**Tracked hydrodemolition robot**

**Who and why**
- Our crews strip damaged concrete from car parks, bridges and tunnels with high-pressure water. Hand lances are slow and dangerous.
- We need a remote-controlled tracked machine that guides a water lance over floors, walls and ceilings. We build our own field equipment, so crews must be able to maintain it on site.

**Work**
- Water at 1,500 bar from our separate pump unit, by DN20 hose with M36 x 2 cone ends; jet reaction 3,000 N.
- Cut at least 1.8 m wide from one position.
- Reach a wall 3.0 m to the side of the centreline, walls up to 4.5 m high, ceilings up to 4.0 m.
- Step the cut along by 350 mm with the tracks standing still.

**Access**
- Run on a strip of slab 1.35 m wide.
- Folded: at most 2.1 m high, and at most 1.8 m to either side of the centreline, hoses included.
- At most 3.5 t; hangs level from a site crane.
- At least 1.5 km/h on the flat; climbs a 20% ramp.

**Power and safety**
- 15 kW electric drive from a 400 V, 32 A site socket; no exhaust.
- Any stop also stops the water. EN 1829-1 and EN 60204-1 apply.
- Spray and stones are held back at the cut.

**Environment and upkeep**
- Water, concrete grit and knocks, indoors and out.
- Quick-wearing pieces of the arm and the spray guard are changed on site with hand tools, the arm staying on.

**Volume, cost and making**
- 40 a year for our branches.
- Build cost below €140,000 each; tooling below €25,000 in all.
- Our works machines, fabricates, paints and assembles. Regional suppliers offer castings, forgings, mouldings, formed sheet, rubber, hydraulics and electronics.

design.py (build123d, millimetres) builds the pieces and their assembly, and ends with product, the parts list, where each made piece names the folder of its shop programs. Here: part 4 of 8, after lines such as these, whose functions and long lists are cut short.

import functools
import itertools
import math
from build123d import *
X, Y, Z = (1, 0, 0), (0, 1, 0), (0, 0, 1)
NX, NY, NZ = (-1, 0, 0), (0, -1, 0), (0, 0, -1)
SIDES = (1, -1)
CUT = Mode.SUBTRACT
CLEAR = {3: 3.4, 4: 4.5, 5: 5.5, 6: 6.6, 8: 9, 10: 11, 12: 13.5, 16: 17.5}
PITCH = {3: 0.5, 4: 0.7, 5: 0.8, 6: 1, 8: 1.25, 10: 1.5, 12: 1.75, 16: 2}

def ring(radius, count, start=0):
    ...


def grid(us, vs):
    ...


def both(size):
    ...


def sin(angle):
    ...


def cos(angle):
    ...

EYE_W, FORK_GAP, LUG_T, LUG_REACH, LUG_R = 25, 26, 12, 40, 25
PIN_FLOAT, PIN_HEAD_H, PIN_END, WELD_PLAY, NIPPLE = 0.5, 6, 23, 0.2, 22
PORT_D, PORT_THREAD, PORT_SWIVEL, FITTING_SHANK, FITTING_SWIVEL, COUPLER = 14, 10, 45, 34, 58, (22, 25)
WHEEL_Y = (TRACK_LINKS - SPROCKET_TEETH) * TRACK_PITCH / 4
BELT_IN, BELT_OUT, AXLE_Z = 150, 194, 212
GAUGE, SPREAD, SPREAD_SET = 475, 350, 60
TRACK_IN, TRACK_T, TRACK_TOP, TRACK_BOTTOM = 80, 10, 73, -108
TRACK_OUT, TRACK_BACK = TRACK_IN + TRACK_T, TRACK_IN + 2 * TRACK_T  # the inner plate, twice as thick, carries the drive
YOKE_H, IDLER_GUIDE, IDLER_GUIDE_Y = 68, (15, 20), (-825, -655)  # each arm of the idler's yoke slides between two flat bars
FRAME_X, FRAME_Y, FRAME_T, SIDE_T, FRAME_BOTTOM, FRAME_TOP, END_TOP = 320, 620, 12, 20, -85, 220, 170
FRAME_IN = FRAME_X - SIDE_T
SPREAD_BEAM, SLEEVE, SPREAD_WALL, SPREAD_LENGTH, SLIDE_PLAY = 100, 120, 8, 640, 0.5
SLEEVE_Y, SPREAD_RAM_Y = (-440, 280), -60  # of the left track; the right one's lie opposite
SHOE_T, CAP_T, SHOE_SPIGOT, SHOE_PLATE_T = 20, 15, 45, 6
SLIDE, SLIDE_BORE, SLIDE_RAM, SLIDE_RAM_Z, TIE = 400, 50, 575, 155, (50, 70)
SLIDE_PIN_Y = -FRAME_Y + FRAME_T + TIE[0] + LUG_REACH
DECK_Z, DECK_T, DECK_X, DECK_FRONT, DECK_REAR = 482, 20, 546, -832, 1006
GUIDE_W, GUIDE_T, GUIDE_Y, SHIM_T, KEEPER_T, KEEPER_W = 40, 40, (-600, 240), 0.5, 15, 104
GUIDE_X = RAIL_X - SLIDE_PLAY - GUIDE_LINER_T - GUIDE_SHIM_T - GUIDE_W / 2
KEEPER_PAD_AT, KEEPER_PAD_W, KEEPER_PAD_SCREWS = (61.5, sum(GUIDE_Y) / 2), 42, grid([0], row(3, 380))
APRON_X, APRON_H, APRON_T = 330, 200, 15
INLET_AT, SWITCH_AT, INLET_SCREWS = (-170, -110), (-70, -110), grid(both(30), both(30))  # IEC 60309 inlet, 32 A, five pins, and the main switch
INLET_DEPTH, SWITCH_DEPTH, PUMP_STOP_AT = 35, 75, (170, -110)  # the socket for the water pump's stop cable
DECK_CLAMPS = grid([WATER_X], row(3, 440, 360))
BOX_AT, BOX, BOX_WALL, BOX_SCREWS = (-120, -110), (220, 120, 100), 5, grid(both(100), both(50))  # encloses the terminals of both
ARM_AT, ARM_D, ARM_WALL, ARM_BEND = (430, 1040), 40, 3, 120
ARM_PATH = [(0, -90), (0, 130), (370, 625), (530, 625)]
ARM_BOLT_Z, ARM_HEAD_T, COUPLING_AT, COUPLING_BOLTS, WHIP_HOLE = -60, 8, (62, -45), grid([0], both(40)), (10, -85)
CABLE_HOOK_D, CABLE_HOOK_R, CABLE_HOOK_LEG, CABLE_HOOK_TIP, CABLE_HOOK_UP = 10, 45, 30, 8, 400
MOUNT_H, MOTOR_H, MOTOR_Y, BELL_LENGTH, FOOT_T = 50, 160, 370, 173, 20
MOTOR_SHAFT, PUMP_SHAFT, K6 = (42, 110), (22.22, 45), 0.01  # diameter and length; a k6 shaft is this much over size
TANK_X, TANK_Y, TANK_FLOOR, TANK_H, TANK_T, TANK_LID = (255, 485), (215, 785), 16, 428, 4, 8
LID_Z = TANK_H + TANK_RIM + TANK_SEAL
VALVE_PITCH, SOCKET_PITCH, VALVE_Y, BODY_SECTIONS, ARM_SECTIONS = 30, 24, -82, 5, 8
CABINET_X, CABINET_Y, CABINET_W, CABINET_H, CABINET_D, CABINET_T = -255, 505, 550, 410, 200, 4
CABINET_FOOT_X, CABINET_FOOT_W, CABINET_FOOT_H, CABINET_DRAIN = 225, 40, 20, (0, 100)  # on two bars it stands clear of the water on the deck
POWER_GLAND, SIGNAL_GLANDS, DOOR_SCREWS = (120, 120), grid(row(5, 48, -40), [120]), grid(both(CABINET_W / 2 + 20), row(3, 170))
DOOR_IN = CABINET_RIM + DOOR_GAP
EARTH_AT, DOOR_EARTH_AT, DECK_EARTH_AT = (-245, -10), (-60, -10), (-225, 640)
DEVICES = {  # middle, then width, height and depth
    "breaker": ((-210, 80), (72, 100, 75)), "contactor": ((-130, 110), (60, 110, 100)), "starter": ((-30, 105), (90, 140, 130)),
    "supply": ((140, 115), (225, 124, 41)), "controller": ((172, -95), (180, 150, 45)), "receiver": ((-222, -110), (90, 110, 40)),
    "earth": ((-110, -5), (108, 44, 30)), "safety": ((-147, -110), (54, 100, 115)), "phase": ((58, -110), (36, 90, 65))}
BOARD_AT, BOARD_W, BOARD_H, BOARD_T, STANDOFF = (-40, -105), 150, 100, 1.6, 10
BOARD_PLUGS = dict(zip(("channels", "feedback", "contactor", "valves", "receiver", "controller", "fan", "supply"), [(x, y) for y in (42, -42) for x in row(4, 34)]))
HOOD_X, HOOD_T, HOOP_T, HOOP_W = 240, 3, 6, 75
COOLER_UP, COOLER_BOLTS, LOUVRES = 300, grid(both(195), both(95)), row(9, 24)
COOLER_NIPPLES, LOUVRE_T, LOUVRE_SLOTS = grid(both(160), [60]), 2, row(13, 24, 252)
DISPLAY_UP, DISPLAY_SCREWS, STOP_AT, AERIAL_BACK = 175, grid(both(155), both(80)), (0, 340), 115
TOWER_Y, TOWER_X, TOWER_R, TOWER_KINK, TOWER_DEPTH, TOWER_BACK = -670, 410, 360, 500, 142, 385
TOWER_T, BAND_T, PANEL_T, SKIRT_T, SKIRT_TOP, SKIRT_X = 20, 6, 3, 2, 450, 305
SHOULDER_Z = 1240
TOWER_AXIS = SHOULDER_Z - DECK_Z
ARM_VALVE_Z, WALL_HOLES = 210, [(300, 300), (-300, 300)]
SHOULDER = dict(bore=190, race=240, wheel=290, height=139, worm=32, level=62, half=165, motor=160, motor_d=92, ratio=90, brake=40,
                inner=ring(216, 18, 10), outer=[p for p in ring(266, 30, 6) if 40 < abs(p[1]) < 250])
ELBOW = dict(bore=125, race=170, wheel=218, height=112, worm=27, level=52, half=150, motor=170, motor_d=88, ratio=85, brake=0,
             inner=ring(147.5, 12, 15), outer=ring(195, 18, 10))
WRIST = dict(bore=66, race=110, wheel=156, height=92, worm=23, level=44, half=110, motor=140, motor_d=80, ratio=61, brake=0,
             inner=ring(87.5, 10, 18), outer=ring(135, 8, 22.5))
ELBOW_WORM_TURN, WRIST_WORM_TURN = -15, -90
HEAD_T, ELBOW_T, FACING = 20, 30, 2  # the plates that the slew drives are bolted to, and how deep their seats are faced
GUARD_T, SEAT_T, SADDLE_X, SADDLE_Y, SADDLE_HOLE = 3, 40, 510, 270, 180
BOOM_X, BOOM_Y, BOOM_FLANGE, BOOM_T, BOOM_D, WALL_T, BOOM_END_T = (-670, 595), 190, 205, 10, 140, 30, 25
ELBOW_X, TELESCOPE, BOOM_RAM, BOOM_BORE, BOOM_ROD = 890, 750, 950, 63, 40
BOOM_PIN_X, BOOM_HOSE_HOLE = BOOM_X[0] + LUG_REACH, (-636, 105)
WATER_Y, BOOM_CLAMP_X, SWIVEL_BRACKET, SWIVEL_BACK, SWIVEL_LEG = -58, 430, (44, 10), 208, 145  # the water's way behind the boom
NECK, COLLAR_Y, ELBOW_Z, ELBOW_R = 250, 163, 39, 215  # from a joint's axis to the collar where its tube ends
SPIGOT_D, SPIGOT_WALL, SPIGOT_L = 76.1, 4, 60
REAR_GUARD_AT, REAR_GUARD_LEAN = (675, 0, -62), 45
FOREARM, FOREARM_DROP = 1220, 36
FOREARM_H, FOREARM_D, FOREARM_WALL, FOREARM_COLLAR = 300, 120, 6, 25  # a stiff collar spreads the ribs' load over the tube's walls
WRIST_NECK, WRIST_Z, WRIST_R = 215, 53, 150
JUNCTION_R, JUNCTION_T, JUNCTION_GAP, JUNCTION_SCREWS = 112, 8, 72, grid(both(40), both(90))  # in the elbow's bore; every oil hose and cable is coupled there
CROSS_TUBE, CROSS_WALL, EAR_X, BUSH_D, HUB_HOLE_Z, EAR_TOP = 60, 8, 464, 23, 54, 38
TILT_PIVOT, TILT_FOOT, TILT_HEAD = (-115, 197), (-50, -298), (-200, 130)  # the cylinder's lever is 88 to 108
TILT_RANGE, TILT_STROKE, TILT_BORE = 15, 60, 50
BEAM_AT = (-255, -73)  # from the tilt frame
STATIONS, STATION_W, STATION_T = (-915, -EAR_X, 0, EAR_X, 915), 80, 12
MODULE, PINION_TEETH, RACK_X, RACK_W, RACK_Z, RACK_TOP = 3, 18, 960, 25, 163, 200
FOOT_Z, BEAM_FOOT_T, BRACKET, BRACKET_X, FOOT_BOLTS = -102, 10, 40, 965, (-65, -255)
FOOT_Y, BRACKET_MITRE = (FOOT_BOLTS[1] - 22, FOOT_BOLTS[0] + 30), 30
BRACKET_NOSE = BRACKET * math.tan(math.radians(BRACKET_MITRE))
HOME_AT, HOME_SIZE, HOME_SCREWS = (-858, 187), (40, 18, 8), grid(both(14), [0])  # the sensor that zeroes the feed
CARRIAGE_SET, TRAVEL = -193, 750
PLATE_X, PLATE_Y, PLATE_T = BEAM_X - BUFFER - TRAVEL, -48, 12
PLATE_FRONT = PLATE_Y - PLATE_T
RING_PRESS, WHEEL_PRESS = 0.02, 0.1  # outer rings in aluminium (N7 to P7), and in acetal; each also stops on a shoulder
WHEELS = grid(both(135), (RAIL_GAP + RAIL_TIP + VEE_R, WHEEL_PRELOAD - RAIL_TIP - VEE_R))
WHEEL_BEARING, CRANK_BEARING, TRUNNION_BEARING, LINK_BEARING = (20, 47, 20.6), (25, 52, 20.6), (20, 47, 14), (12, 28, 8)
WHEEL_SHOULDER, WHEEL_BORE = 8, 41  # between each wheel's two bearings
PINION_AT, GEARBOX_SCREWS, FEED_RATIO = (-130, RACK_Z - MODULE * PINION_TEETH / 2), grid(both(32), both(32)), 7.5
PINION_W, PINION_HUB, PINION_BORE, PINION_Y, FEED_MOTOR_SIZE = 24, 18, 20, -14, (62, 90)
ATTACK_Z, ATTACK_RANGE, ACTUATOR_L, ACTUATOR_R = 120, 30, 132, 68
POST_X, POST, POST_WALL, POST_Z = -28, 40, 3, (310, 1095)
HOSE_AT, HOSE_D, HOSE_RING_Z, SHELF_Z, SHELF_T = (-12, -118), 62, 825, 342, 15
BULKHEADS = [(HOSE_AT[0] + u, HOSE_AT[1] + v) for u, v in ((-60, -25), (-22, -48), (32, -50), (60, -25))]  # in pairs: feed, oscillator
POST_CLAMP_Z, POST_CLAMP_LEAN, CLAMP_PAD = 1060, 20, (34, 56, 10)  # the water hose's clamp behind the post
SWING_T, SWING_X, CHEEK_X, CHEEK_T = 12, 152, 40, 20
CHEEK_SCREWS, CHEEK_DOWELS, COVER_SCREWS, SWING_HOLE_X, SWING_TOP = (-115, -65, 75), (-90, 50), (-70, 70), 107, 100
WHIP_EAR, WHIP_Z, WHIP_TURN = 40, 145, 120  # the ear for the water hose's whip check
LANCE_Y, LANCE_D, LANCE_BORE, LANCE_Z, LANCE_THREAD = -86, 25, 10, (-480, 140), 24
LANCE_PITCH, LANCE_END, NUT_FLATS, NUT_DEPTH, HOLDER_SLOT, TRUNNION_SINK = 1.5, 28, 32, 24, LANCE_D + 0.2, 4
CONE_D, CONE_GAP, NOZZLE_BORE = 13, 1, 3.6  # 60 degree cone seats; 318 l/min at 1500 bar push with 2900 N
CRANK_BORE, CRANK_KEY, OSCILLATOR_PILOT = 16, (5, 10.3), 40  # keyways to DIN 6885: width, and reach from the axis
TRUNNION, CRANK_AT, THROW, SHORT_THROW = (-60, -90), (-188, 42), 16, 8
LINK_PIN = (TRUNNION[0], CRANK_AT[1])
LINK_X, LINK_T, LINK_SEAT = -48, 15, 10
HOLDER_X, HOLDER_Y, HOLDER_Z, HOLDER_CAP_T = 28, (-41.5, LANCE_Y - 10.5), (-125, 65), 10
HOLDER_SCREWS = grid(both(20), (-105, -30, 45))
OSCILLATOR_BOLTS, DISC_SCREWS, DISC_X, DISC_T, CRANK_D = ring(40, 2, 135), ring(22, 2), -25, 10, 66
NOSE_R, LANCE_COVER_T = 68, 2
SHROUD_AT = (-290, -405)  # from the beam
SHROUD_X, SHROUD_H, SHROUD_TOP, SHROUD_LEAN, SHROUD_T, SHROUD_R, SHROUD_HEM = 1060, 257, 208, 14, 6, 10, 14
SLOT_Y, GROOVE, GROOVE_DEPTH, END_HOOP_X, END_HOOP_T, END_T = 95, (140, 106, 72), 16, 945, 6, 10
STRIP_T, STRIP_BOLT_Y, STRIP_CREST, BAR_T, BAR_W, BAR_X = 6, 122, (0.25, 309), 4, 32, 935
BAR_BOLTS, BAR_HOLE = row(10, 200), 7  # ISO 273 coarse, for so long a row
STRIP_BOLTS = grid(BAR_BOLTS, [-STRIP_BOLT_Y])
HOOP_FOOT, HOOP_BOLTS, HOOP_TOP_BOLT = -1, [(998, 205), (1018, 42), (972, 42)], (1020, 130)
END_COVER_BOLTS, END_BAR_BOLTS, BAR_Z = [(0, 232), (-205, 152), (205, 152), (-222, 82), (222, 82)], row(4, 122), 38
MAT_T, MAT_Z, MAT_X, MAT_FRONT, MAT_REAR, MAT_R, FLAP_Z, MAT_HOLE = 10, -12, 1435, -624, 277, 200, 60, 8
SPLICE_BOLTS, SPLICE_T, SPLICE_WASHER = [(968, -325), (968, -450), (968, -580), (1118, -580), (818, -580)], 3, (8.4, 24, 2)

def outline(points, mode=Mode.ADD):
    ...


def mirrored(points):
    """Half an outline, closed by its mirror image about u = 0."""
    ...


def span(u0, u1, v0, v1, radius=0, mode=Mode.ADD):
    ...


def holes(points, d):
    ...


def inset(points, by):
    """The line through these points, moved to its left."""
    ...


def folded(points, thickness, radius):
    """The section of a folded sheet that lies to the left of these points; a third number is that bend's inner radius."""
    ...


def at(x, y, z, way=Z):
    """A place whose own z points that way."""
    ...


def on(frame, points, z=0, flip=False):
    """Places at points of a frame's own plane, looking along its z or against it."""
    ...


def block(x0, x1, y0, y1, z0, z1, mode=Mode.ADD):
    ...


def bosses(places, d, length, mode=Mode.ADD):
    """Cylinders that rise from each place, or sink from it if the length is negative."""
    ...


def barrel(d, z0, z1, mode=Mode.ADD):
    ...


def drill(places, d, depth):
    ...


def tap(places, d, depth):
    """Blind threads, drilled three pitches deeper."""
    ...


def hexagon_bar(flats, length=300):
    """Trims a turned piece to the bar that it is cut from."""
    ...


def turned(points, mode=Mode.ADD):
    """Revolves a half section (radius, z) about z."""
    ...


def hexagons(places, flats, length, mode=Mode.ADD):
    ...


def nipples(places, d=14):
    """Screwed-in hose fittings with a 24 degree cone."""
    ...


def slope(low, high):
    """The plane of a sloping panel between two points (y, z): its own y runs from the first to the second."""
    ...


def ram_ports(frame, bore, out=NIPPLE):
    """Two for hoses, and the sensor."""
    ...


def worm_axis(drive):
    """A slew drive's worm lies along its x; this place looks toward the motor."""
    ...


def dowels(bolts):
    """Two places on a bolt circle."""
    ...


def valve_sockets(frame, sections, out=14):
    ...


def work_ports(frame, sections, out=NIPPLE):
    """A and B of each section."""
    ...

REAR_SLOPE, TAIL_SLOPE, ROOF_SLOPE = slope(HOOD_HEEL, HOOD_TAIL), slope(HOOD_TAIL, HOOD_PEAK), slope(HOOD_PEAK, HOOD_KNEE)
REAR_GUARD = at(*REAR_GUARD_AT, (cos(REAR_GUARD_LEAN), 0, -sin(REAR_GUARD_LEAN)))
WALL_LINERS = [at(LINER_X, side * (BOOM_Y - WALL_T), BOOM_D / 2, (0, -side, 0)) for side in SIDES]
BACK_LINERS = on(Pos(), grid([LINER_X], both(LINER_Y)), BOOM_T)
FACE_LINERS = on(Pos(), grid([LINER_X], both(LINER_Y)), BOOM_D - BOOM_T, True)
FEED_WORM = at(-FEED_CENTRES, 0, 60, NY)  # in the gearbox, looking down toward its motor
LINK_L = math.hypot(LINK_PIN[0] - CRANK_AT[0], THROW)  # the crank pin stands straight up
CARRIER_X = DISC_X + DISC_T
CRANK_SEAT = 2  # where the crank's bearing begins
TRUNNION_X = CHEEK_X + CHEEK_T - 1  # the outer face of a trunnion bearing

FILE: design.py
@functools.cache
def make_trunnion():
    """Its screw seats it on the floor of its sink, so the bearing takes no preload; the cheeks are set to its collar at z = 0."""
    r, end = TRUNNION_BEARING[0] / 2 - 0.01, HOLDER_X - TRUNNION_SINK - TRUNNION_X
    with BuildPart() as part:
        turned([(5.5, 5), (12.5, 5), (13, 4.5), (13, 0), (r, 0), (r, end + 0.5), (r - 0.5, end), (5.5, end)])
    return part.part


def make_lance_holder():
    """The lance lies 2 proud of the groove, so that the cap squeezes it."""
    with BuildPart() as part:
        block(-HOLDER_X, HOLDER_X, *HOLDER_Y, *HOLDER_Z)
        block(*both(HOLDER_SLOT / 2), HOLDER_Y[1], LANCE_Y + LANCE_D / 2, *HOLDER_Z, CUT)
        trunnions = [at(side * HOLDER_X, *TRUNNION, (side, 0, 0)) for side in SIDES]
        drill(trunnions, TRUNNION_BEARING[0], TRUNNION_SINK)
        drill(trunnions[:1], 10, 2 * HOLDER_X)
        tap([at(-HOLDER_X, *LINK_PIN, NX)], 8, 18)
        tap([at(x, HOLDER_Y[1], z, NY) for x, z in HOLDER_SCREWS], 8, 16)
    return part.part


def make_holder_cap():
    with BuildPart() as part:
        with BuildSketch(Plane.XZ.offset(LANCE_D / 2 - LANCE_Y)):
            span(-HOLDER_X - 1, HOLDER_X + 1, *HOLDER_Z, 4)
            holes(HOLDER_SCREWS, CLEAR[8])
        extrude(amount=HOLDER_CAP_T)
    return part.part


def cone(d):
    """The point (radius, depth below the lance's end) at which a cone seat has this diameter."""
    return (d / 2, (CONE_D - d) * cos(30))


CONE_FOOT = (CONE_D / 2 + CONE_GAP * math.tan(math.radians(30)), -CONE_GAP)


def make_lance():
    """Pressure tube with an M24 x 1.5 thread and a cone seat on each end; 1500 bar stress it to 330 MPa."""
    (z0, z1), r, t = LANCE_Z, LANCE_D / 2, LANCE_THREAD / 2
    end = [cone(LANCE_BORE), cone(CONE_D), (t - 1.2, 0), (t, 1.2), (t, LANCE_END), (t - 1.2, LANCE_END), (t - 1.2, LANCE_END + 3), (r, LANCE_END + 3)]
    with BuildPart() as part:
        turned([(u, z0 + v) for u, v in end] + [(u, z1 - v) for u, v in reversed(end)])
    return part.part


def make_nozzle():
    """Its cone seals in the lance's end at z = 0, and its flange stays clear of that end."""
    r, tip, flange = NOZZLE_BORE / 2, cone(LANCE_BORE), -CONE_GAP - 4
    with BuildPart() as part:
        turned([(tip[0] - 0.5, tip[1]), tip, CONE_FOOT, (10, -CONE_GAP), (10, flange), (7, flange), (7, -22), (r, -22), (r, -14)])
    return part.part

def make_nozzle_nut():
    """From hexagon bar; it draws the nozzle, whose flange lies under z = 0, into the lance's cone."""
    t, flats = LANCE_THREAD / 2, NUT_FLATS / 2
    with BuildPart() as part:
        turned([(t, NUT_DEPTH + 1), (flats - 0.5, NUT_DEPTH + 1), (flats + 3, NUT_DEPTH - 1), (flats + 3, -6), (12, -18), (7.25, -18), (7.25, -4), (t + 0.25, -4), (t + 0.25, 1), (t, 1)])
        hexagon_bar(NUT_FLATS)
    return part.part


def make_lance_swivel():
    """A water swivel elbow; its cone seals in the lance's end at z = 0."""
    tip = cone(LANCE_BORE)
    with BuildPart() as part:
        hexagons([Pos(0, 0, -NUT_DEPTH)], 32, NUT_DEPTH + 8)
        barrel(30, 8, 42)
        nipples([at(-12, 0, 26, NX)], 20)
        barrel(LANCE_THREAD, -NUT_DEPTH, CONE_GAP, CUT)
        turned([(0, -tip[1]), (tip[0], -tip[1]), (CONE_FOOT[0], CONE_GAP), (0, CONE_GAP)])
        barrel(LANCE_BORE - 1, -tip[1], 31, CUT)
        drill([at(-34, 0, 26, NX)], LANCE_BORE, 34)
    return part.part


def make_crank_housing():
    seat, end = (CRANK_BEARING[1] - RING_PRESS) / 2, CRANK_SEAT + CRANK_BEARING[2]
    with BuildPart() as part:
        turned([(seat, CRANK_SEAT + 0.5), (seat + 0.5, CRANK_SEAT), (48, CRANK_SEAT), (49, CRANK_SEAT + 1), (49, CHEEK_X), (seat - 3, CHEEK_X), (seat - 3, end), (seat, end)])
        tap(on(Pos(), OSCILLATOR_BOLTS, CHEEK_X), 8, 16)
    return part.part


def make_crank_carrier():
    """Keyed on the motor's shaft; it carries the disc."""
    r, groove, end = (CRANK_BEARING[0] + K6) / 2, CRANK_SEAT + CRANK_BEARING[2], CHEEK_X + 12
    with BuildPart() as part:
        turned([(CRANK_BORE / 2, CARRIER_X), (CRANK_D / 2 - 0.5, CARRIER_X), (CRANK_D / 2, CARRIER_X + 0.5), (CRANK_D / 2, 0), (15.5, 0), (15.5, CRANK_SEAT), (r, CRANK_SEAT),
                (r, groove), (11.95, groove), (11.95, groove + 1.3), (r, groove + 1.3), (r, end - 1), (r - 1, end), (CRANK_BORE / 2, end)])
        block(0, CRANK_KEY[1], *both(CRANK_KEY[0] / 2), CARRIER_X, end, CUT)
        drill(on(Pos(), DISC_SCREWS), 8, -CARRIER_X)
    return part.part


def make_crank_disc():
    shift = THROW - SHORT_THROW
    with BuildPart() as part:
        with BuildSketch(Plane.XY.offset(DISC_X)):
            Circle(CRANK_D / 2)
            holes([(0, THROW)], 8)
            with Locations(*[(x, shift / 2) for x, _ in DISC_SCREWS]):
                SlotCenterToCenter(shift, CLEAR[8], rotation=90, mode=CUT)
        extrude(amount=DISC_T)
    return part.part


def link_pin(length):
    """A sleeve with a shoulder for a link bearing, which begins at z = 0."""
    r = LINK_BEARING[0] / 2 - 0.01
    with BuildPart() as part:
        turned([(4.2, 0.3), (r - 0.3, 0.3), (r, 0.6), (r, LINK_BEARING[2]), (8, LINK_BEARING[2]), (8, length), (4.2, length)])
    return part.part


LINK_BEARING_X, HOLDER_BEARING_X = LINK_X + LINK_SEAT - LINK_BEARING[2], LINK_X + LINK_T - LINK_SEAT


def make_crank_pin():
    return link_pin(DISC_X - LINK_BEARING_X)


def make_holder_pin():
    return link_pin(-HOLDER_X - HOLDER_BEARING_X)


def make_link():
    """Its seats open to opposite sides, so it can't walk off its bearings."""
    eyes = grid((0, LINK_L), [0])
    with BuildPart() as part:
        with BuildSketch():
            with Locations((LINK_L / 2, 0)):
                SlotCenterToCenter(LINK_L, 40)
            holes(eyes, LINK_BEARING[1] - 4)
        extrude(amount=LINK_T)
        drill([at(*eyes[0], 0, NZ), at(*eyes[1], LINK_T)], LINK_BEARING[1] - RING_PRESS, LINK_SEAT)
    return part.part


def oscillator_ports(frame, out=0):
    return [frame * at(29 + out, 0, z, X) for z in (35, 60)]


def oscillator_plug(frame, out=0):
    return frame * at(20 + out, 16, 47, X)


def make_oscillator_motor():
    with BuildPart() as part:
        barrel(60, 0, 86)
        with BuildSketch():
            SlotCenterToCenter(80, 22, rotation=135)
            holes(OSCILLATOR_BOLTS, CLEAR[8])
        extrude(amount=8)
        barrel(OSCILLATOR_PILOT - 0.1, -3, 0)
        nipples(oscillator_ports(Pos()), 12)
        bosses([oscillator_plug(Pos())], 12, NIPPLE)
        barrel(16.1, -3, 50, CUT)
        barrel(38.2, 49.9, 70.1, CUT)
    return part.part


def make_oscillator_shaft():
    with BuildPart() as part:
        barrel(38, 50, 70)
        barrel(CRANK_BORE + K6, -36, 50)
        block(5, 10, -2.5, 2.5, -36, -12)  # key
    return part.part


NOSE = [(SWING_T, CRANK_AT[1] + NOSE_R), (CRANK_AT[0] - NOSE_R, CRANK_AT[1] + NOSE_R), (CRANK_AT[0] - NOSE_R, CRANK_AT[1] - NOSE_R), (-171, CRANK_AT[1] - NOSE_R), (-171, -175)]
NOSE_BEND, LOCK_X = 48, 74


def make_lance_cover():
    half, (front, low) = SWING_X + 3, NOSE[-1]
    with BuildPart() as part:
        with BuildSketch(Plane.YZ):
            folded([NOSE[0], (*NOSE[1], NOSE_BEND), (*NOSE[2], NOSE_BEND), *NOSE[3:]], LANCE_COVER_T, 3)
        extrude(amount=half, both=True)
        with BuildSketch(Plane.XY.offset(NOSE[0][1])):
            span(-24, 24, LANCE_Y - 55, 40, 20)
            span(*both(WHIP_EAR + 3), -4, 40, 4)
        with BuildSketch(Plane.XZ.offset(-front)):
            for side in SIDES:
                outline([(side * 90, low), (side * half, low), (side * half, -110)])
        extrude(amount=-LANCE_COVER_T, mode=CUT)
        drill([at(LOCK_X, NOSE[1][0], CRANK_AT[1], NY)], CLEAR[10], LANCE_COVER_T)
    return part.part


@functools.cache
def make_lance_cover_side():
    line = inset(NOSE, LANCE_COVER_T)
    with BuildPart() as part:
        with BuildSketch(Plane.YZ):
            outline([line[0], (*line[1], NOSE_BEND), (*line[2], NOSE_BEND), (*line[3], 3 + LANCE_COVER_T), (line[4][0], -110), (SWING_T, -110)])
            holes(grid([SWING_T / 2], COVER_SCREWS), CLEAR[6])
            holes([CRANK_AT], 36)
        extrude(amount=1.5, both=True)
    return part.part


def make_cover_ring():
    """A ring bolt to pull the cover off by."""
    with BuildPart() as part:
        barrel(10, -17, 0)
        barrel(25, 0, 10)
        with Locations(at(0, 0, 28, X)):
            Torus(17.5, 5)
    return part.part


# ---- Shroud ----

def flank(z, out=0):
    """How far from the middle the shroud's wall is at this height, or a face that far outside it."""
    return SHROUD_TOP + (SHROUD_H - z) * math.tan(math.radians(SHROUD_LEAN)) + out / cos(SHROUD_LEAN)


def on_flank(x, z, out=0):
    """A place on the front wall, or this far out from it, looking outward."""
    return at(x, -flank(z), z, (0, -cos(SHROUD_LEAN), sin(SHROUD_LEAN))) * Pos(0, 0, out)


HOOP_FLANK_BOLTS = [(side * x, z) for side in SIDES for x, z in HOOP_BOLTS]
HOOP_TOP = SHROUD_H + END_HOOP_T
END_BAR_HOLES = grid(END_BAR_BOLTS, [BAR_Z])
END_COVER_X = SHROUD_X + SHROUD_T


def hoop_bolts(out):
    """Where the front wall is bolted to both hoops, this far out from its face."""
    return [on_flank(x, z, out) for x, z in HOOP_FLANK_BOLTS] + on(Pos(), grid(both(HOOP_TOP_BOLT[0]), [-HOOP_TOP_BOLT[1]]), SHROUD_H + out)


@functools.cache
def make_shroud_wall():
    """The front one, with its stiffening groove; the rear one is turned end for end."""
    upper, middle, lower = GROOVE
    with BuildPart() as part:
        with BuildSketch(Plane.YZ):
            folded([(-SLOT_Y, SHROUD_H), (-SHROUD_TOP, SHROUD_H), (-flank(upper), upper), (GROOVE_DEPTH - flank(middle), middle), (-flank(lower), lower), (-flank(SHROUD_HEM), SHROUD_HEM)], SHROUD_T, SHROUD_R)
        extrude(amount=SHROUD_X - END_T - 10, both=True)
        drill(hoop_bolts(0), CLEAR[8], SHROUD_T)
        drill([on_flank(x, BAR_Z) for x in BAR_BOLTS], 6, SHROUD_T)
        drill(on(Pos(), STRIP_BOLTS, SHROUD_H), CLEAR[6], SHROUD_T)
    return part.part


@functools.cache
def make_shroud_hoop():
    with BuildPart() as part:
        with BuildSketch(Plane.YZ.offset(END_HOOP_X)):
            folded(mirrored([(-flank(HOOP_FOOT), HOOP_FOOT), (-SHROUD_TOP, SHROUD_H)]), END_HOOP_T, SHROUD_R + SHROUD_T)
        extrude(amount=SHROUD_X - END_HOOP_X)
        drill([Rot(0, 0, turn) * on_flank(x * (-1 if turn else 1), z, END_HOOP_T) for turn in (0, 180) for x, z in HOOP_BOLTS], CLEAR[8], END_HOOP_T)
        drill(on(Pos(), grid([HOOP_TOP_BOLT[0]], both(HOOP_TOP_BOLT[1])), HOOP_TOP), CLEAR[8], END_HOOP_T)
    return part.part


@functools.cache
def make_shroud_end_frame():
    with BuildPart() as part:
        with BuildSketch(Plane.YZ.offset(SHROUD_X)):
            outline(mirrored([(flank(SHROUD_HEM) - 55, SHROUD_HEM), (flank(SHROUD_HEM), SHROUD_HEM), (SHROUD_TOP, SHROUD_H, SHROUD_R + SHROUD_T)]))
            outline(mirrored([(flank(0) - 55, 0), (SHROUD_TOP - 42, SHROUD_H - 50, 20)]), CUT)
            holes(END_COVER_BOLTS, 8)
        extrude(amount=-END_T)
    return part.part


@functools.cache
def make_hoop_rib():
    with BuildPart() as part:
        with BuildSketch(Plane.YZ):
            outline([(-flank(20, END_HOOP_T), 20), (-flank(24, 26), 24, 4), (-flank(185, 14), 185, 4), (-flank(185, END_HOOP_T), 185)])
        extrude(amount=3, both=True)
    return part.part


@functools.cache
def make_shroud_bracket():
    front, rear = FOOT_Y
    with BuildPart() as part:
        with BuildSketch(Plane.YZ):
            outline([(front, 0), (rear, 0), (rear - BRACKET_NOSE, -BRACKET), (front - BRACKET_NOSE, -BRACKET)])
        extrude(amount=BRACKET / 2, both=True)
        tap(on(Pos(), grid([0], FOOT_BOLTS)), 12, 24)
    return part.part


@functools.cache
def make_shroud_end_cover():
    with BuildPart() as part:
        with BuildSketch(Plane.YZ.offset(SHROUD_X)):
            outline(mirrored([(flank(SHROUD_HEM, END_HOOP_T), SHROUD_HEM, 3), (flank(HOOP_TOP, END_HOOP_T), HOOP_TOP, 12)]))
            holes(END_COVER_BOLTS, CLEAR[8])
            holes(END_BAR_HOLES, 6)
        extrude(amount=SHROUD_T)
    return part.part


@functools.cache
def make_clamp_bar():
    with BuildPart() as part:
        with BuildSketch():
            RectangleRounded(2 * BAR_X, BAR_W, 3)
            holes(grid(BAR_BOLTS, [0]), BAR_HOLE)
        extrude(amount=BAR_T)
    return part.part


@functools.cache
def make_end_bar():
    with BuildPart() as part:
        with BuildSketch(Plane.YZ.offset(END_COVER_X + MAT_T)):
            span(-flank(BAR_Z), flank(BAR_Z), BAR_Z - BAR_W / 2, BAR_Z + BAR_W / 2, 3)
            holes(END_BAR_HOLES, CLEAR[6])
        extrude(amount=BAR_T)
    return part.part


@functools.cache
def make_slot_strip():
    """Its lip meets the other strip's over the jet, and the lance pushes both aside as it passes."""
    with BuildPart() as part:
        with BuildSketch(Plane.YZ):
            folded([(-STRIP_BOLT_Y - BAR_W / 2 - 3, SHROUD_H), (-SLOT_Y, SHROUD_H), (-STRIP_CREST[0], STRIP_CREST[1])], STRIP_T, 12)
        extrude(amount=END_HOOP_X - 4, both=True)
        drill(on(Pos(), STRIP_BOLTS, SHROUD_H + STRIP_T), CLEAR[6], STRIP_T)
    return part.part


def make_front_skirt():
    with BuildPart() as part:
        with BuildSketch(Plane.YZ):
            folded([(MAT_FRONT, MAT_Z), (-flank(MAT_Z), MAT_Z), (-flank(FLAP_Z), FLAP_Z)], MAT_T, 12)
        extrude(amount=BAR_X, both=True)
        drill([on_flank(x, BAR_Z, MAT_T) for x in BAR_BOLTS], MAT_HOLE, MAT_T)
        drill([at(side * x, y, MAT_Z + MAT_T) for x, y in SPLICE_BOLTS if x < BAR_X for side in SIDES], CLEAR[8], MAT_T)
    return part.part


def make_rear_flap():
    with BuildPart() as part:
        with BuildSketch():
            span(-BAR_X, BAR_X, -46, FLAP_Z - BAR_Z)
            holes(grid(BAR_BOLTS, [0]), MAT_HOLE)
        extrude(amount=MAT_T)
    return part.part


@functools.cache
def make_left_skirt():
    root, corner = END_COVER_X + 40, -MAT_REAR - 3
    with BuildPart() as part:
        with BuildSketch(Plane.XZ):
            folded([(END_COVER_X, FLAP_Z), (END_COVER_X, MAT_Z), (root, MAT_Z)], MAT_T, 12)
        extrude(amount=MAT_REAR, both=True)
        with BuildSketch(Plane.XY.offset(MAT_Z)):
            outline([(root, MAT_REAR), (root, corner), (BAR_X, corner), (BAR_X, MAT_FRONT), (MAT_X, MAT_FRONT, MAT_R), (MAT_X, -20), (MAT_X - 100, MAT_REAR)])
            holes([p for p in SPLICE_BOLTS if p[0] > BAR_X], CLEAR[8])
        extrude(amount=MAT_T)
        drill([at(END_COVER_X + MAT_T, y, z, X) for y, z in END_BAR_HOLES], MAT_HOLE, MAT_T)
    return part.part


def make_right_skirt():
    with BuildPart() as part:
        add(mirror(make_left_skirt(), Plane.YZ, mode=Mode.PRIVATE))
    return part.part


@functools.cache
def make_skirt_splice():
    """Under the seam of two skirts."""
    (x, rear), front = SPLICE_BOLTS[0], SPLICE_BOLTS[-1][1]
    with BuildPart() as part:
        with BuildSketch():
            outline(mirrored([(50, rear + 20, 8), (50, front + 22, 8), (172, front + 22, 8), (172, front - 22, 8)]))
            holes([(u - x, v) for u, v in SPLICE_BOLTS], CLEAR[8])
        extrude(amount=-SPLICE_T)
    return part.part


# ---- Where the links stand ----

FORWARD, ABOUT, OVER = Rot(90, 0, 0), Rot(0, 0, 180), Rot(180, 0, 0)
FRAME = Pos(0, 0, AXLE_Z)
ENDS = (Pos(), ABOUT)
LEFT_TRACK, RIGHT_TRACK = FRAME * Pos(GAUGE, 0, 0), FRAME * Pos(-GAUGE - SPREAD_SET, 0, 0)
LEFT_HUB, RIGHT_HUB = LEFT_TRACK * at(0, WHEEL_Y, 0, X), RIGHT_TRACK * at(0, WHEEL_Y, 0, X) * Rot(0, 180, 0)
LEFT_SIDE, RIGHT_SIDE = FRAME, FRAME * ABOUT  # the right half of the spread is the left one turned about
RIGHT_SPREAD = RIGHT_SIDE * Pos(SPREAD_SET, 0, 0)
IDLER_GUIDES = [Pos(x, 0, z) for x in both(TRACK_IN - IDLER_GUIDE[0] / 2) for z in both((YOKE_H + IDLER_GUIDE[1]) / 2 + SLIDE_PLAY)]
COLLARS = [FRAME * end * at(FRAME_X, y, 0, X) for end in ENDS for y in SLEEVE_Y]
TURNED_OVER = Rot(0, 180, 0)
SPREAD_RAM_AT = Pos(LUG_REACH - FRAME_IN, SPREAD_RAM_Y, 0) * FORWARD
SLIDE_RAM_AT = FRAME * at(0, SLIDE_PIN_Y, SLIDE_RAM_Z, X)
DECK = Pos(0, 0, DECK_Z)
KEEPERS = [DECK * side * Pos(GUIDE_X, 0, -DECK_T) for side in (Pos(), Pos(-2 * GUIDE_X, 0, 0))]
GUIDE_FACES = [DECK * at(side * (GUIDE_X + GUIDE_W / 2), sum(GUIDE_Y) / 2, -DECK_T - GUIDE_T / 2, (side, 0, 0)) for side in SIDES]
KEEPER_DROP = GUIDE_T + SHIM_T + KEEPER_T / 2
KEEPER_PADS = [DECK * Pos(x, KEEPER_PAD_AT[1], -DECK_T - GUIDE_T - SHIM_T) for x in both(GUIDE_X + KEEPER_PAD_AT[0])[::-1]]
APRON = DECK * Plane((0, DECK_REAR, 0), x_dir=X, z_dir=NY).location
INLET, SWITCH, PUMP_STOP = (APRON * Pos(*place) * OVER for place in (INLET_AT, SWITCH_AT, PUMP_STOP_AT))
UNDER_DECK = [p * Rot(0, 0, 90) for p in on(DECK, DECK_CLAMPS, -DECK_T, True)]
INLET_BOX = APRON * Pos(*BOX_AT, APRON_T)
HOSE_ARM = DECK * Pos(*ARM_AT)
ARM_HEAD = HOSE_ARM * Pos(0, *ARM_PATH[-1]) * Plane((0, 0, 0), x_dir=NX, z_dir=Y).location
COUPLING, REAR_WHIP = ARM_HEAD * Pos(*COUPLING_AT, ARM_HEAD_T), ARM_HEAD * Pos(*WHIP_HOLE) * TURNED_OVER
CABLE_HOOK = HOSE_ARM * slope(*ARM_PATH[1:3]).location * Pos(0, CABLE_HOOK_UP, ARM_D / 2) * Rot(0, 0, 90)
MOTOR = DECK * Pos(0, MOTOR_Y, MOUNT_H + MOTOR_H) * FORWARD
PUMP = MOTOR * Pos(0, 0, BELL_LENGTH)
TANK_TOP = DECK * Pos(0, 0, LID_Z + TANK_LID)
BODY_VALVES = DECK * Pos(0, VALVE_Y, 0)
CABINET = DECK * Plane((CABINET_X, CABINET_Y, CABINET_FOOT_H + CABINET_H / 2), x_dir=NY, z_dir=NX).location
PANEL = CABINET * Pos(0, 0, CABINET_T)
BOARD = PANEL * Pos(*BOARD_AT, STANDOFF)
POWER_GLANDS = [CABINET * end * at(CABINET_W / 2, *POWER_GLAND, X) for end in ENDS]
GLAND_PLACES = [CABINET * end * at(CABINET_W / 2, y, z, X) for end in ENDS for y, z in SIGNAL_GLANDS]
EARTH, DOOR_EARTH, DECK_EARTH = PANEL * Pos(*EARTH_AT), CABINET * Pos(*DOOR_EARTH_AT, DOOR_IN) * Rot(0, 180, 0), DECK * Pos(*DECK_EARTH_AT) * Rot(0, 0, 90)
OUTER_EARTH = CABINET * Pos(*EARTH_AT) * OVER
EARTHS, EARTH_WASHER = (EARTH, DOOR_EARTH, DECK_EARTH, OUTER_EARTH), 0.6
COOLER = DECK * REAR_SLOPE.location * Pos(0, COOLER_UP, -HOOD_T) * Rot(0, 180, 0)
DISPLAY = DECK * TAIL_SLOPE.location * Pos(0, DISPLAY_UP)
STOP = DECK * TAIL_SLOPE.location * Pos(*STOP_AT)
AERIAL = DECK * ROOF_SLOPE.location * Pos(0, AERIAL_BACK)
TOWER = DECK * Pos(0, TOWER_Y, 0)
ARM_VALVES = TOWER * Plane((0, 0, ARM_VALVE_Z), x_dir=NX, z_dir=Y).location
BANK_SWIVELS = work_ports(ARM_VALVES, ARM_SECTIONS, NIPPLE - PORT_THREAD)[1:]  # on every section whose hoses pass the shoulder
SHOULDER_AT = TOWER * Pos(0, -TOWER_T, TOWER_AXIS) * FORWARD
SHOULDER_WORM = SHOULDER_AT * ABOUT * worm_axis(SHOULDER)
SADDLE = SHOULDER_AT * Pos(0, 0, SHOULDER["height"])
BOOM = SADDLE * Pos(0, 0, HEAD_T + SEAT_T)
BOOM_AXIS = BOOM * Pos(0, 0, BOOM_D / 2)
BOOM_RAM_AT = BOOM_AXIS * Pos(BOOM_PIN_X, 0, 0)
LINERS = [BOOM * p for p in WALL_LINERS + BACK_LINERS + FACE_LINERS]
MOUTH_HALVES = [BOOM_AXIS * at(BOOM_X[1], 0, 0, X) * end for end in ENDS]
ELBOW_AT = BOOM * Pos(ELBOW_X, 0, ELBOW_Z)
ELBOW_SWIVEL = ELBOW_AT * Pos(0, 0, -SWIVEL_BACK)
ELBOW_WORM = ELBOW_AT * Rot(0, 0, ELBOW_WORM_TURN) * worm_axis(ELBOW)
FOREARM_AT = ELBOW_AT * Pos(0, 0, ELBOW["height"]) * Rot(0, 0, 180 + FOREARM_DROP)
JUNCTION = FOREARM_AT * Pos(0, 0, FACING - JUNCTION_GAP - JUNCTION_T)
DOUBLERS = [FOREARM_AT * at(x, side * FOREARM_H / 2, FOREARM_D / 2 + 6, (0, side, 0)) * end
            for x, end in zip((NECK + FOREARM_COLLAR, FOREARM - WRIST_NECK - FOREARM_COLLAR), ENDS) for side in SIDES]
WRIST_AT = FOREARM_AT * Pos(FOREARM, 0, WRIST_Z)
WRIST_WORM = WRIST_AT * Rot(0, 0, WRIST_WORM_TURN) * worm_axis(WRIST) * OVER
TILT = Pos((WRIST_AT * Pos(0, 0, WRIST["height"])).position)
TILT_REACH = Vector(0, *TILT_FOOT) - Vector(0, *TILT_HEAD)
TILT_RAM = TILT_REACH.length - TILT_STROKE / 2
TILT_RAM_AT = TILT * Plane((0, *TILT_HEAD), x_dir=TILT_REACH, z_dir=X).location
TILT_SWIVELS = ram_ports(TILT_RAM_AT * FORWARD, TILT_BORE, NIPPLE - PORT_THREAD)[:2]
TILT_PINS = [TILT * at(0, *TILT_FOOT, X), TILT * at(-EAR_X, *TILT_PIVOT, NX), TILT * at(EAR_X, *TILT_PIVOT, X) * ABOUT, TILT * at(0, *TILT_HEAD, X) * Rot(0, 0, 90)]
BEAM = TILT * Pos(0, *BEAM_AT)
CARRIAGE = BEAM * Pos(CARRIAGE_SET, 0, 0)
CARRIAGE_BACK, CARRIAGE_FACE = CARRIAGE * Pos(0, PLATE_Y, 0) * FORWARD, CARRIAGE * Pos(0, PLATE_FRONT, 0) * FORWARD
WHEEL_PLACES = on(CARRIAGE * FORWARD, WHEELS, flip=True)  # z toward the rear
WHEEL_BEARINGS = [p * side * Pos(0, 0, WHEEL_SHOULDER / 2) for side in (Pos(), OVER) for p in WHEEL_PLACES]
POST_CLAMP = CARRIAGE * at(POST_X, PLATE_Y + POST + CLAMP_PAD[2], POST_CLAMP_Z, Y) * Rot(0, 0, 90 - POST_CLAMP_LEAN)
GEARBOX = CARRIAGE_FACE * Pos(*PINION_AT)
PINION = CARRIAGE * Pos(0, PINION_Y, 0) * FORWARD * Pos(*PINION_AT) * Rot(0, 0, 90)
ACTUATOR = CARRIAGE_FACE * Pos(0, ATTACK_Z)
SWING = CARRIAGE * Pos(0, PLATE_FRONT - ACTUATOR_L - SWING_T, ATTACK_Z)
CRANK, FRONT_WHIP = SWING * at(0, *CRANK_AT, X), SWING * at(0, 0, WHIP_Z, NY) * Rot(0, 0, WHIP_TURN)
OSCILLATOR = CRANK * Pos(0, 0, CHEEK_X + CHEEK_T)
LINK_EYES = [CRANK * Pos(0, THROW, LINK_BEARING_X), SWING * at(HOLDER_BEARING_X, *LINK_PIN, X)]
LINK = CRANK * Pos(0, THROW, LINK_X) * Rot(0, 0, -math.degrees(math.asin(THROW / LINK_L)))
TRUNNIONS = [SWING * at(side * TRUNNION_X, *TRUNNION, (side, 0, 0)) for side in SIDES]
LANCE = SWING * Pos(0, LANCE_Y, 0)
SWIVEL = LANCE * Pos(0, 0, LANCE_Z[1]) * ABOUT
HOME = BEAM * at(HOME_AT[0], -STATION_T - RACK_W, HOME_AT[1], NY)
SHROUD = BEAM * Pos(0, *SHROUD_AT)
SHROUD_ENDS = [SHROUD * end for end in ENDS]
BEAM_FEET = [BEAM * Pos(side * BRACKET_X, 0, FOOT_Z + BEAM_FOOT_T / 2) * Rot(0, turn, 0) for side, turn in zip(SIDES, (0, 180))]
SPLICE_PLACES = [SHROUD * Pos(side * x, y, MAT_Z) for side in SIDES for x, y in SPLICE_BOLTS]
SHOULDER_MOTOR = SHOULDER_WORM * Pos(0, 0, SHOULDER["half"] + SHOULDER["brake"])
ELBOW_MOTOR, WRIST_MOTOR = ELBOW_WORM * Pos(0, 0, ELBOW["half"]) * Rot(0, 0, 90), WRIST_WORM * Pos(0, 0, WRIST["half"]) * Rot(0, 0, -90)
FEED_MOTOR, FEED_TOP = GEARBOX * FEED_WORM * Pos(0, 0, 60), GEARBOX * FEED_WORM * OVER * Pos(0, 0, 62)


def beam_tips(side, out=0):
    """The outer faces of a track's two beam caps."""
    return [side * at(GAUGE - TRACK_BACK - SPREAD_LENGTH - CAP_T - out, y, 0, NX) for y in SLEEVE_Y]


def seat_dowels(place, bolts, thickness=HEAD_T):
    """Flush with the far side of the plate whose seat this is."""
    return on(place, dowels(bolts), -thickness)


# ---- Words for the product ----

S355, S235, WEAR, ALLOY, STEEL = "structural steel S355", "mild steel S235", "wear steel 450 HB", "alloy steel 42CrMo4", "steel"
STAINLESS, ALU, POM, RUBBER = "stainless steel 304", "aluminium 6061-T6", "acetal (POM)", "rubber NR"
TEMPERED = "stainless steel 420"  # bought hardened and tempered, QT800: it yields at 600 MPa
YELLOW, BLACK, GREY, LIGHT, YELLOW_PLASTIC = "#f0ac18 paint", "#232325 paint", "#343438 paint", "light grey paint", "#f0ac18 plastic"
ZINC, DARK, ANODISED, NATURAL = "zinc steel", "blackened steel", "black anodised aluminium", "white plastic"

# A travel motor runs on its small displacement and shifts to the large one as its own pressure rises, so it needs no pilot hose
TRAVEL_DRIVE = "travel drive: self-shifting two-speed piston motor, 22 and 11 cm3, with case drain, spring brake and pulse sensor in a planetary hub 37:1"
# The pump gives 180 bar. A slew drive is rated at the 150 to 160 that valve and hoses leave, with 0.85 for its motor and 0.45 for its worm; the feed at 105 bar, with 0.8 for its worm
SHOULDER_DRIVE = "slew drive 21 inch: worm gearbox 90:1 with 315 cm3 orbital motor, spring brake and absolute encoder"
ELBOW_DRIVE = "slew drive 14 inch: worm gearbox 85:1 with 160 cm3 orbital motor, holding valve and absolute encoder"
WRIST_DRIVE = "slew drive 9 inch: worm gearbox 61:1 with 100 cm3 orbital motor, holding valve and absolute encoder"
FEED_DRIVE = "worm gearbox 7.5:1, 63 mm centres, 125 Nm, with 12.5 cm3 orbital motor, spring brake and encoder"
ATTACK_DRIVE = "double-vane hydraulic rotary actuator, 1800 Nm at 180 bar, with holding valve, shuttle valve to an accumulator port, and angle sensor"
OSCILLATOR_MOTOR = "orbital hydraulic motor 20 cm3 with angle sensor, 16 mm keyed shaft"
SPREAD_CYLINDER, SLIDE_CYLINDER, TILT_CYLINDER = (f"hydraulic cylinder 50/25 x {stroke} with lock valve and length sensor, 180 bar" for stroke in (SPREAD, SLIDE, TILT_STROKE))
BOOM_CYLINDER = "hydraulic cylinder 63/40 x 750 with holding valve and length sensor, 180 bar"
MAIN_SWITCH = "reversing main switch disconnector 1-0-2 with padlockable handle, 4 poles, 400 V 40 A, IP66"
PUMP_MOTOR = "IEC foot and flange motor 160L B35, 15 kW, 1470 rpm, 400 V 29 A"
LOAD_RING = "swivelling load ring M16, 1.5 t"
PISTON_PUMP = "load-sensing piston pump 30 cm3, 180 bar, SAE B"


def made(folder, material, finish, **more):
    return {"folder": folder, "material": material, "finish": finish, **more}


def unit(name, material, finish, grams, **more):
    return {"bought": name, "material": material, "finish": finish, "grams": grams, **more}


def grommet(hole, wall, grams):
    return unit(f"rubber grommet for a {hole} mm hole, {hole} x {hole - 8}, {wall} mm panel", "rubber EPDM", "black rubber", grams, flexible=True)


def point(place, x=0, y=0, z=0):
    return [round(v, 3) for v in (place * Pos(x, y, z)).position]


def way(place, sign=1):
    return [round(sign * v, 6) for v in Plane(place).z_dir]


def threads(places, d, depth, male=False, pitch=None):
    return [{"male": male, "d": d, "pitch": pitch or PITCH[d], "from": point(p), "to": point(p, z=-depth)} for p in places]

def each(name, first, last):
    return [f"{name}-{k}" for k in range(first, last + 1)]


def joined(how, copy, *others):
    return [[other, copy, how] for other in others]


def put(copies, side=None, travel=0):
    return {"put": copies, "from": side, "travel": travel} if side else {"put": copies}


def lined(liners):
    """The steps that fit these of the boom's liners, each with its inserts and its shim."""
    return [step for k in liners for step in (
        {"group": f"liner {k}", "steps": [put([f"Boom liner-{k}"]), put(each("Liner insert", 2 * k - 1, 2 * k), way(LINERS[k - 1], -1), 15)]},
        put([f"Liner shim-{k}"], way(LINERS[k - 1]), 25), put([f"@liner {k}"], way(LINERS[k - 1]), 25),
        put(each("Wall liner screw", 2 * k - 1, 2 * k) if k < 3 else each("Liner screw", 2 * k - 5, 2 * k - 4), way(LINERS[k - 1], -1), 45))]


def clamped(k, side):
    """The steps that fit one of the water hose's clamps."""
    return [put([f"Water clamp-{k}"], side, 45), put(each("Water clamp screw", 2 * k - 1, 2 * k), side, 45)]


def wheeled(k, side):
    """The steps that fit one of the carriage's wheels."""
    return [put([f"@carriage wheel {k}"], side, 80), put([f"Wheel axle-{k}"], Y, 130), put([f"Wheel washer-{k}"], NY, 40), put([f"Pin nut-{k + 15}"], NY, 30)]


def hinge(name, fixed, moves, place, limits=None):
    """About the place's own z."""
    return {"name": name, "type": "hinge", "on": fixed, "moves": moves, "at": point(place), "axis": way(place), **({"range": limits} if limits else {})}


def slide(name, fixed, moves, place, axis, limits):
    return {"name": name, "type": "slide", "on": fixed, "moves": moves, "at": point(place), "axis": axis, "range": limits}


def drive(joint, fixed, moving, rated, peak, speed, brake=True):
    return {"joint": joint, "by": [fixed, moving], "rated": rated, "peak": peak, "speed": speed, "brake": brake}


TRACKS = (("left", LEFT_TRACK, 1), ("right", RIGHT_TRACK, 2))
SLEWS = (("Shoulder", "body", SHOULDER_WORM, SHOULDER), ("Elbow", "inner boom", ELBOW_WORM, ELBOW), ("Wrist", "forearm", WRIST_WORM, WRIST))
RAM_ENDS = (("left spread", "Spread", 1, (0, SPREAD)), ("right spread", "Spread", 2, (-SPREAD_SET, SPREAD - SPREAD_SET)),
            ("body slide", "Slide", 1, (0, SLIDE)), ("telescope", "Boom", 1, (0, TELESCOPE)))



BEND = 3.3
SHOULDER_D, ARM_LINE_D, WORK_D, LINE_D = 16, 13, 12, 9  # hoses DN10, DN8, DN6 and DN5
SIGNAL_D, CORE_D, MAINS_D, ROPE_D = 5, 6, 16, 10  # all but the phase, neutral and earth wires have several cores; those on the arm are made for torsion
WATER_BEND, HOSE_BEND, LINE_BEND, BUNDLE_BEND, CRIMP = 200, 85, 50, 110, 30  # DN13 for 1500 bar, compact DN8, thermoplastic DN5; an oil hose's stiff end
BODY, SLIDING, FORE, CAR = "body", "inner boom", "forearm", "carriage"


def via(body, frame, *points, radius=None):
    """Corners of a route that are fast to this body."""
    return [(body, (frame * Pos(*p)).position, radius) for p in points]


def leave(body, place, length=40, radius=None):
    """A fitting's mouth, then a corner straight in front of it."""
    return via(body, place, (0, 0, 0), (0, 0, length), radius=radius)


def enter(body, place, length=40, radius=None):
    return leave(body, place, length, radius)[::-1]


def laid(d, corners):
    """Stations (body, point, direction) along a route whose corners are rounded."""
    ways = [(b[1] - a[1]).normalized() for a, b in zip(corners, corners[1:])]
    stations = [(*corners[0][:2], ways[0])]
    for (body, corner, radius), back, ahead in zip(corners[1:], ways, ways[1:]):
        reach = (radius or BEND * d) * math.tan(math.radians(back.get_angle(ahead)) / 2)
        stations += [(body, corner - back * reach, back), (body, corner + ahead * reach, ahead)] if reach > 1 else [(body, corner, ahead)]
    return stations + [(*corners[-1][:2], ways[-1])]


def cable(d, stations, finish="black rubber"):
    return {"d": d, "finish": finish, "through": [[body, [round(v, 1) for v in p], [round(v, 3) for v in w]] for body, p, w in stations]}


def run(d, *legs, finish="black rubber"):
    return cable(d, laid(d, [corner for leg in legs for corner in leg]), finish)


def end_ports(bank, sections):
    return on(bank, grid(both(sections * VALVE_PITCH / 2 + 13), [0]), 85 + NIPPLE)


def terminal(name, end, x=0):
    """On a device's upper (1) or lower (-1) row; the wire rises over the devices."""
    (u, v), (_, height, depth) = DEVICES[name]
    return via(BODY, PANEL, (u + x, v + end * (height / 2 - 9), 0.7 * depth), (u + x, v + end * (height / 2 - 9), WIRE_LEVEL))


def board_terminal(name):
    return via(BODY, BOARD, (*BOARD_PLUGS[name], BOARD_T + 12), (*BOARD_PLUGS[name], WIRE_LEVEL - STANDOFF))


def through_gland(k):
    return via(BODY, GLAND_PLACES[k], (0, 0, -85), (0, 0, 60))


def box_terminal(place, depth, u, v):
    return via(BODY, place * OVER, (u, v, depth), (u, v, APRON_T + 85))


def cable_core(gland, k):
    """Where one of a power cable's cores leaves its sheath, inside a gland."""
    lane = ring(4.5, 5)[k]
    return via(BODY, gland, (*lane, -12), (*lane, -40))


def wire(start, end, finish="blue plastic"):
    return run(CORE_D, start, end[::-1], finish=finish)


WIRE_LEVEL = 170
BODY_PORTS = dict(zip(("right drive", "left spread", "body slide", "right spread", "left drive"), work_ports(BODY_VALVES, BODY_SECTIONS)))
ARM_PORTS = dict(zip(("shoulder", "telescope", "elbow", "wrist", "tilt", "carriage", "attack angle", "oscillation"),
                     work_ports(ARM_VALVES, ARM_SECTIONS)[:1] + [[p * Pos(0, 0, PORT_SWIVEL) for p in pair] for pair in BANK_SWIVELS]))
BODY_ENDS, ARM_ENDS = end_ports(BODY_VALVES, BODY_SECTIONS), end_ports(ARM_VALVES, ARM_SECTIONS)
BODY_SOCKETS = dict(zip(("bus", *BODY_PORTS), valve_sockets(BODY_VALVES, BODY_SECTIONS)))
ARM_SOCKETS = dict(zip((*list(ARM_PORTS)[1:], "home", "bus", "shoulder"), valve_sockets(ARM_VALVES, ARM_SECTIONS)))
DECK_LANES, TRACK_LANES = ring(26, 9) + [(0, 0)], grid(both(8), both(8))
COOLER_PORTS = on(COOLER, COOLER_NIPPLES, 50 + NIPPLE)
BULKHEAD_TOPS, BULKHEAD_FEET = on(CARRIAGE, BULKHEADS, SHELF_Z + SHELF_T + 38), on(CARRIAGE, BULKHEADS, SHELF_Z + SHELF_T - FITTING_SHANK, True)

# The arm's lines lie side by side: through the shoulder, behind the boom, and through the rear guard to the junction in the elbow.
# Each hose that crosses a slew drive ends in a swivel, so that none is twisted; they are laid straight with the joint at mid range.
GAP_Y, BEHIND_Y, RISE_Y, FAN = BOOM.position.Y + SEAT_T / 2, BOOM.position.Y + 100, TOWER_Y + 290, 1.4
ARM_WAY = [(0, RISE_Y), (0, GAP_Y), (REAR_GUARD_AT[0] + REAR_GUARD_AT[2] + SEAT_T / 2, GAP_Y), tuple((BOOM * REAR_GUARD * Pos(0, 0, 600)).position)[:2],
           (ELBOW_X + 410, BEHIND_Y + 170), (ELBOW_X + 240, BEHIND_Y), (ELBOW_X + 140, BEHIND_Y)]
ARM_TURNS, SLEEVE_D = (0, 1, 1, -1, -1, -1, 0), 70  # to the left or to the right
REAR_LANES = {  # across and up, for each drive's two hoses and its sensor's cable
    "elbow": ((-12, 14), (12, 14), (-14.5, -24)), "wrist": ((0, 21), (0, 7), (14.5, -24)), "tilt": ((-11.5, 26), (11.5, 26), (0, -30.5)),
    "carriage": ((-12, 0), (12, 0), (-9, -26)), "attack angle": ((-12, -14), (12, -14), (9, -26)), "oscillation": ((0, -7), (0, -21), (-6, -30.7))}
HOME_LANE = (6, -30.7)
OIL_LANES, SIGNAL_LANES, WATER_BESIDE = ring(18, 6, 180), ring(23, 6, 30), 60  # in the wrapped loop, round the water hose, which passes behind the front guard
FRONT_LANES = {"oscillation": (*OIL_LANES[:2], SIGNAL_LANES[2]), "carriage": (*OIL_LANES[2:4], SIGNAL_LANES[0]), "attack angle": (*OIL_LANES[4:], SIGNAL_LANES[1])}
FOREARM_LOOP = [(1370, -1475, 1455), (1530, -1665, 1525), (1480, -1840, 1685), (1130, -1970, 1720), (690, -2005, 1625), (405, -2005, 1505)]
CARRIAGE_LOOP = [(195, -1945, 1420), (10, -1845, 1510), (-130, -1825, 1715), (-320, -1685, 1790), (-400, -1550, 1675), (-390, -1510, 1565)]
HOSE_BOW, CABLE_BOW = [(-30, 250, 58), (15, 225, -12)], [(0, 275, 70), (40, 235, -5)]  # corners from the oscillator's ports and plug
OSCILLATOR_LEAD, BULKHEAD_LEAD = 165, 65
LOOP_STEP, WRAP_PITCH, SEAM_D, SEAM_PROUD, WRAP = 110, 64, 8, 3, "#2a2a2c plastic"
WATER_WRAPPED = (7, 26)  # the loop's steps between which the water hose lies in the wrap


def along_boom(lane, count=len(ARM_WAY)):
    bodies, (u, v) = [BODY, "boom", "boom", "boom", SLIDING, SLIDING, SLIDING], lane
    corners = [(body, Vector(x, y, SHOULDER_Z + v), BUNDLE_BEND - turn * u) for body, (x, y), turn in zip(bodies, inset(ARM_WAY, u), ARM_TURNS)]
    return via(BODY, Pos(), (-FAN * v, RISE_Y + u, SHOULDER_Z + FAN * u), radius=BUNDLE_BEND + u) + corners[1:count]


def rear_sleeve():
    """Of woven fabric, round the free loop that takes up the telescope's stroke and what the elbow draws."""
    return run(SLEEVE_D, via("boom", BOOM * REAR_GUARD, (0, 0, SPIGOT_L + 10)), along_boom((0, 0))[3:-1], via(SLIDING, Pos(), (ELBOW_X + 190, BEHIND_Y, SHOULDER_Z)), finish=WRAP)


def hose_to_junction(d, start, lane, place):
    """The last stretch hangs free under the water's swivel, and follows its fitting round."""
    under = via(SLIDING, Pos(ELBOW_X, BEHIND_Y, SHOULDER_Z), (0, 70, -60 + 92 * min(0, place[1]) / place[0]))
    *bundle, (_, corner, _) = along_boom(lane)
    return cable(d, laid(d, start + bundle + [(SLIDING, corner, HOSE_BEND)] + under)[:-1] + laid(d, enter(FORE, JUNCTION * Pos(*place, -FITTING_SWIVEL) * OVER, CRIMP)))


def cable_to_junction(start, lane, place):
    """It is tied beside the water hose, and goes from there to its coupler."""
    (x, y), behind = place, -COUPLER[1] - 40
    under = via(SLIDING, ELBOW_AT, (0, -45, -100))
    return run(SIGNAL_D, start, along_boom(lane), under, via(FORE, JUNCTION, (30, 0, behind - 20), (26, math.copysign(32, y), behind - 5)),
               enter(FORE, JUNCTION * Pos(x, y, -COUPLER[1]) * OVER, 35))
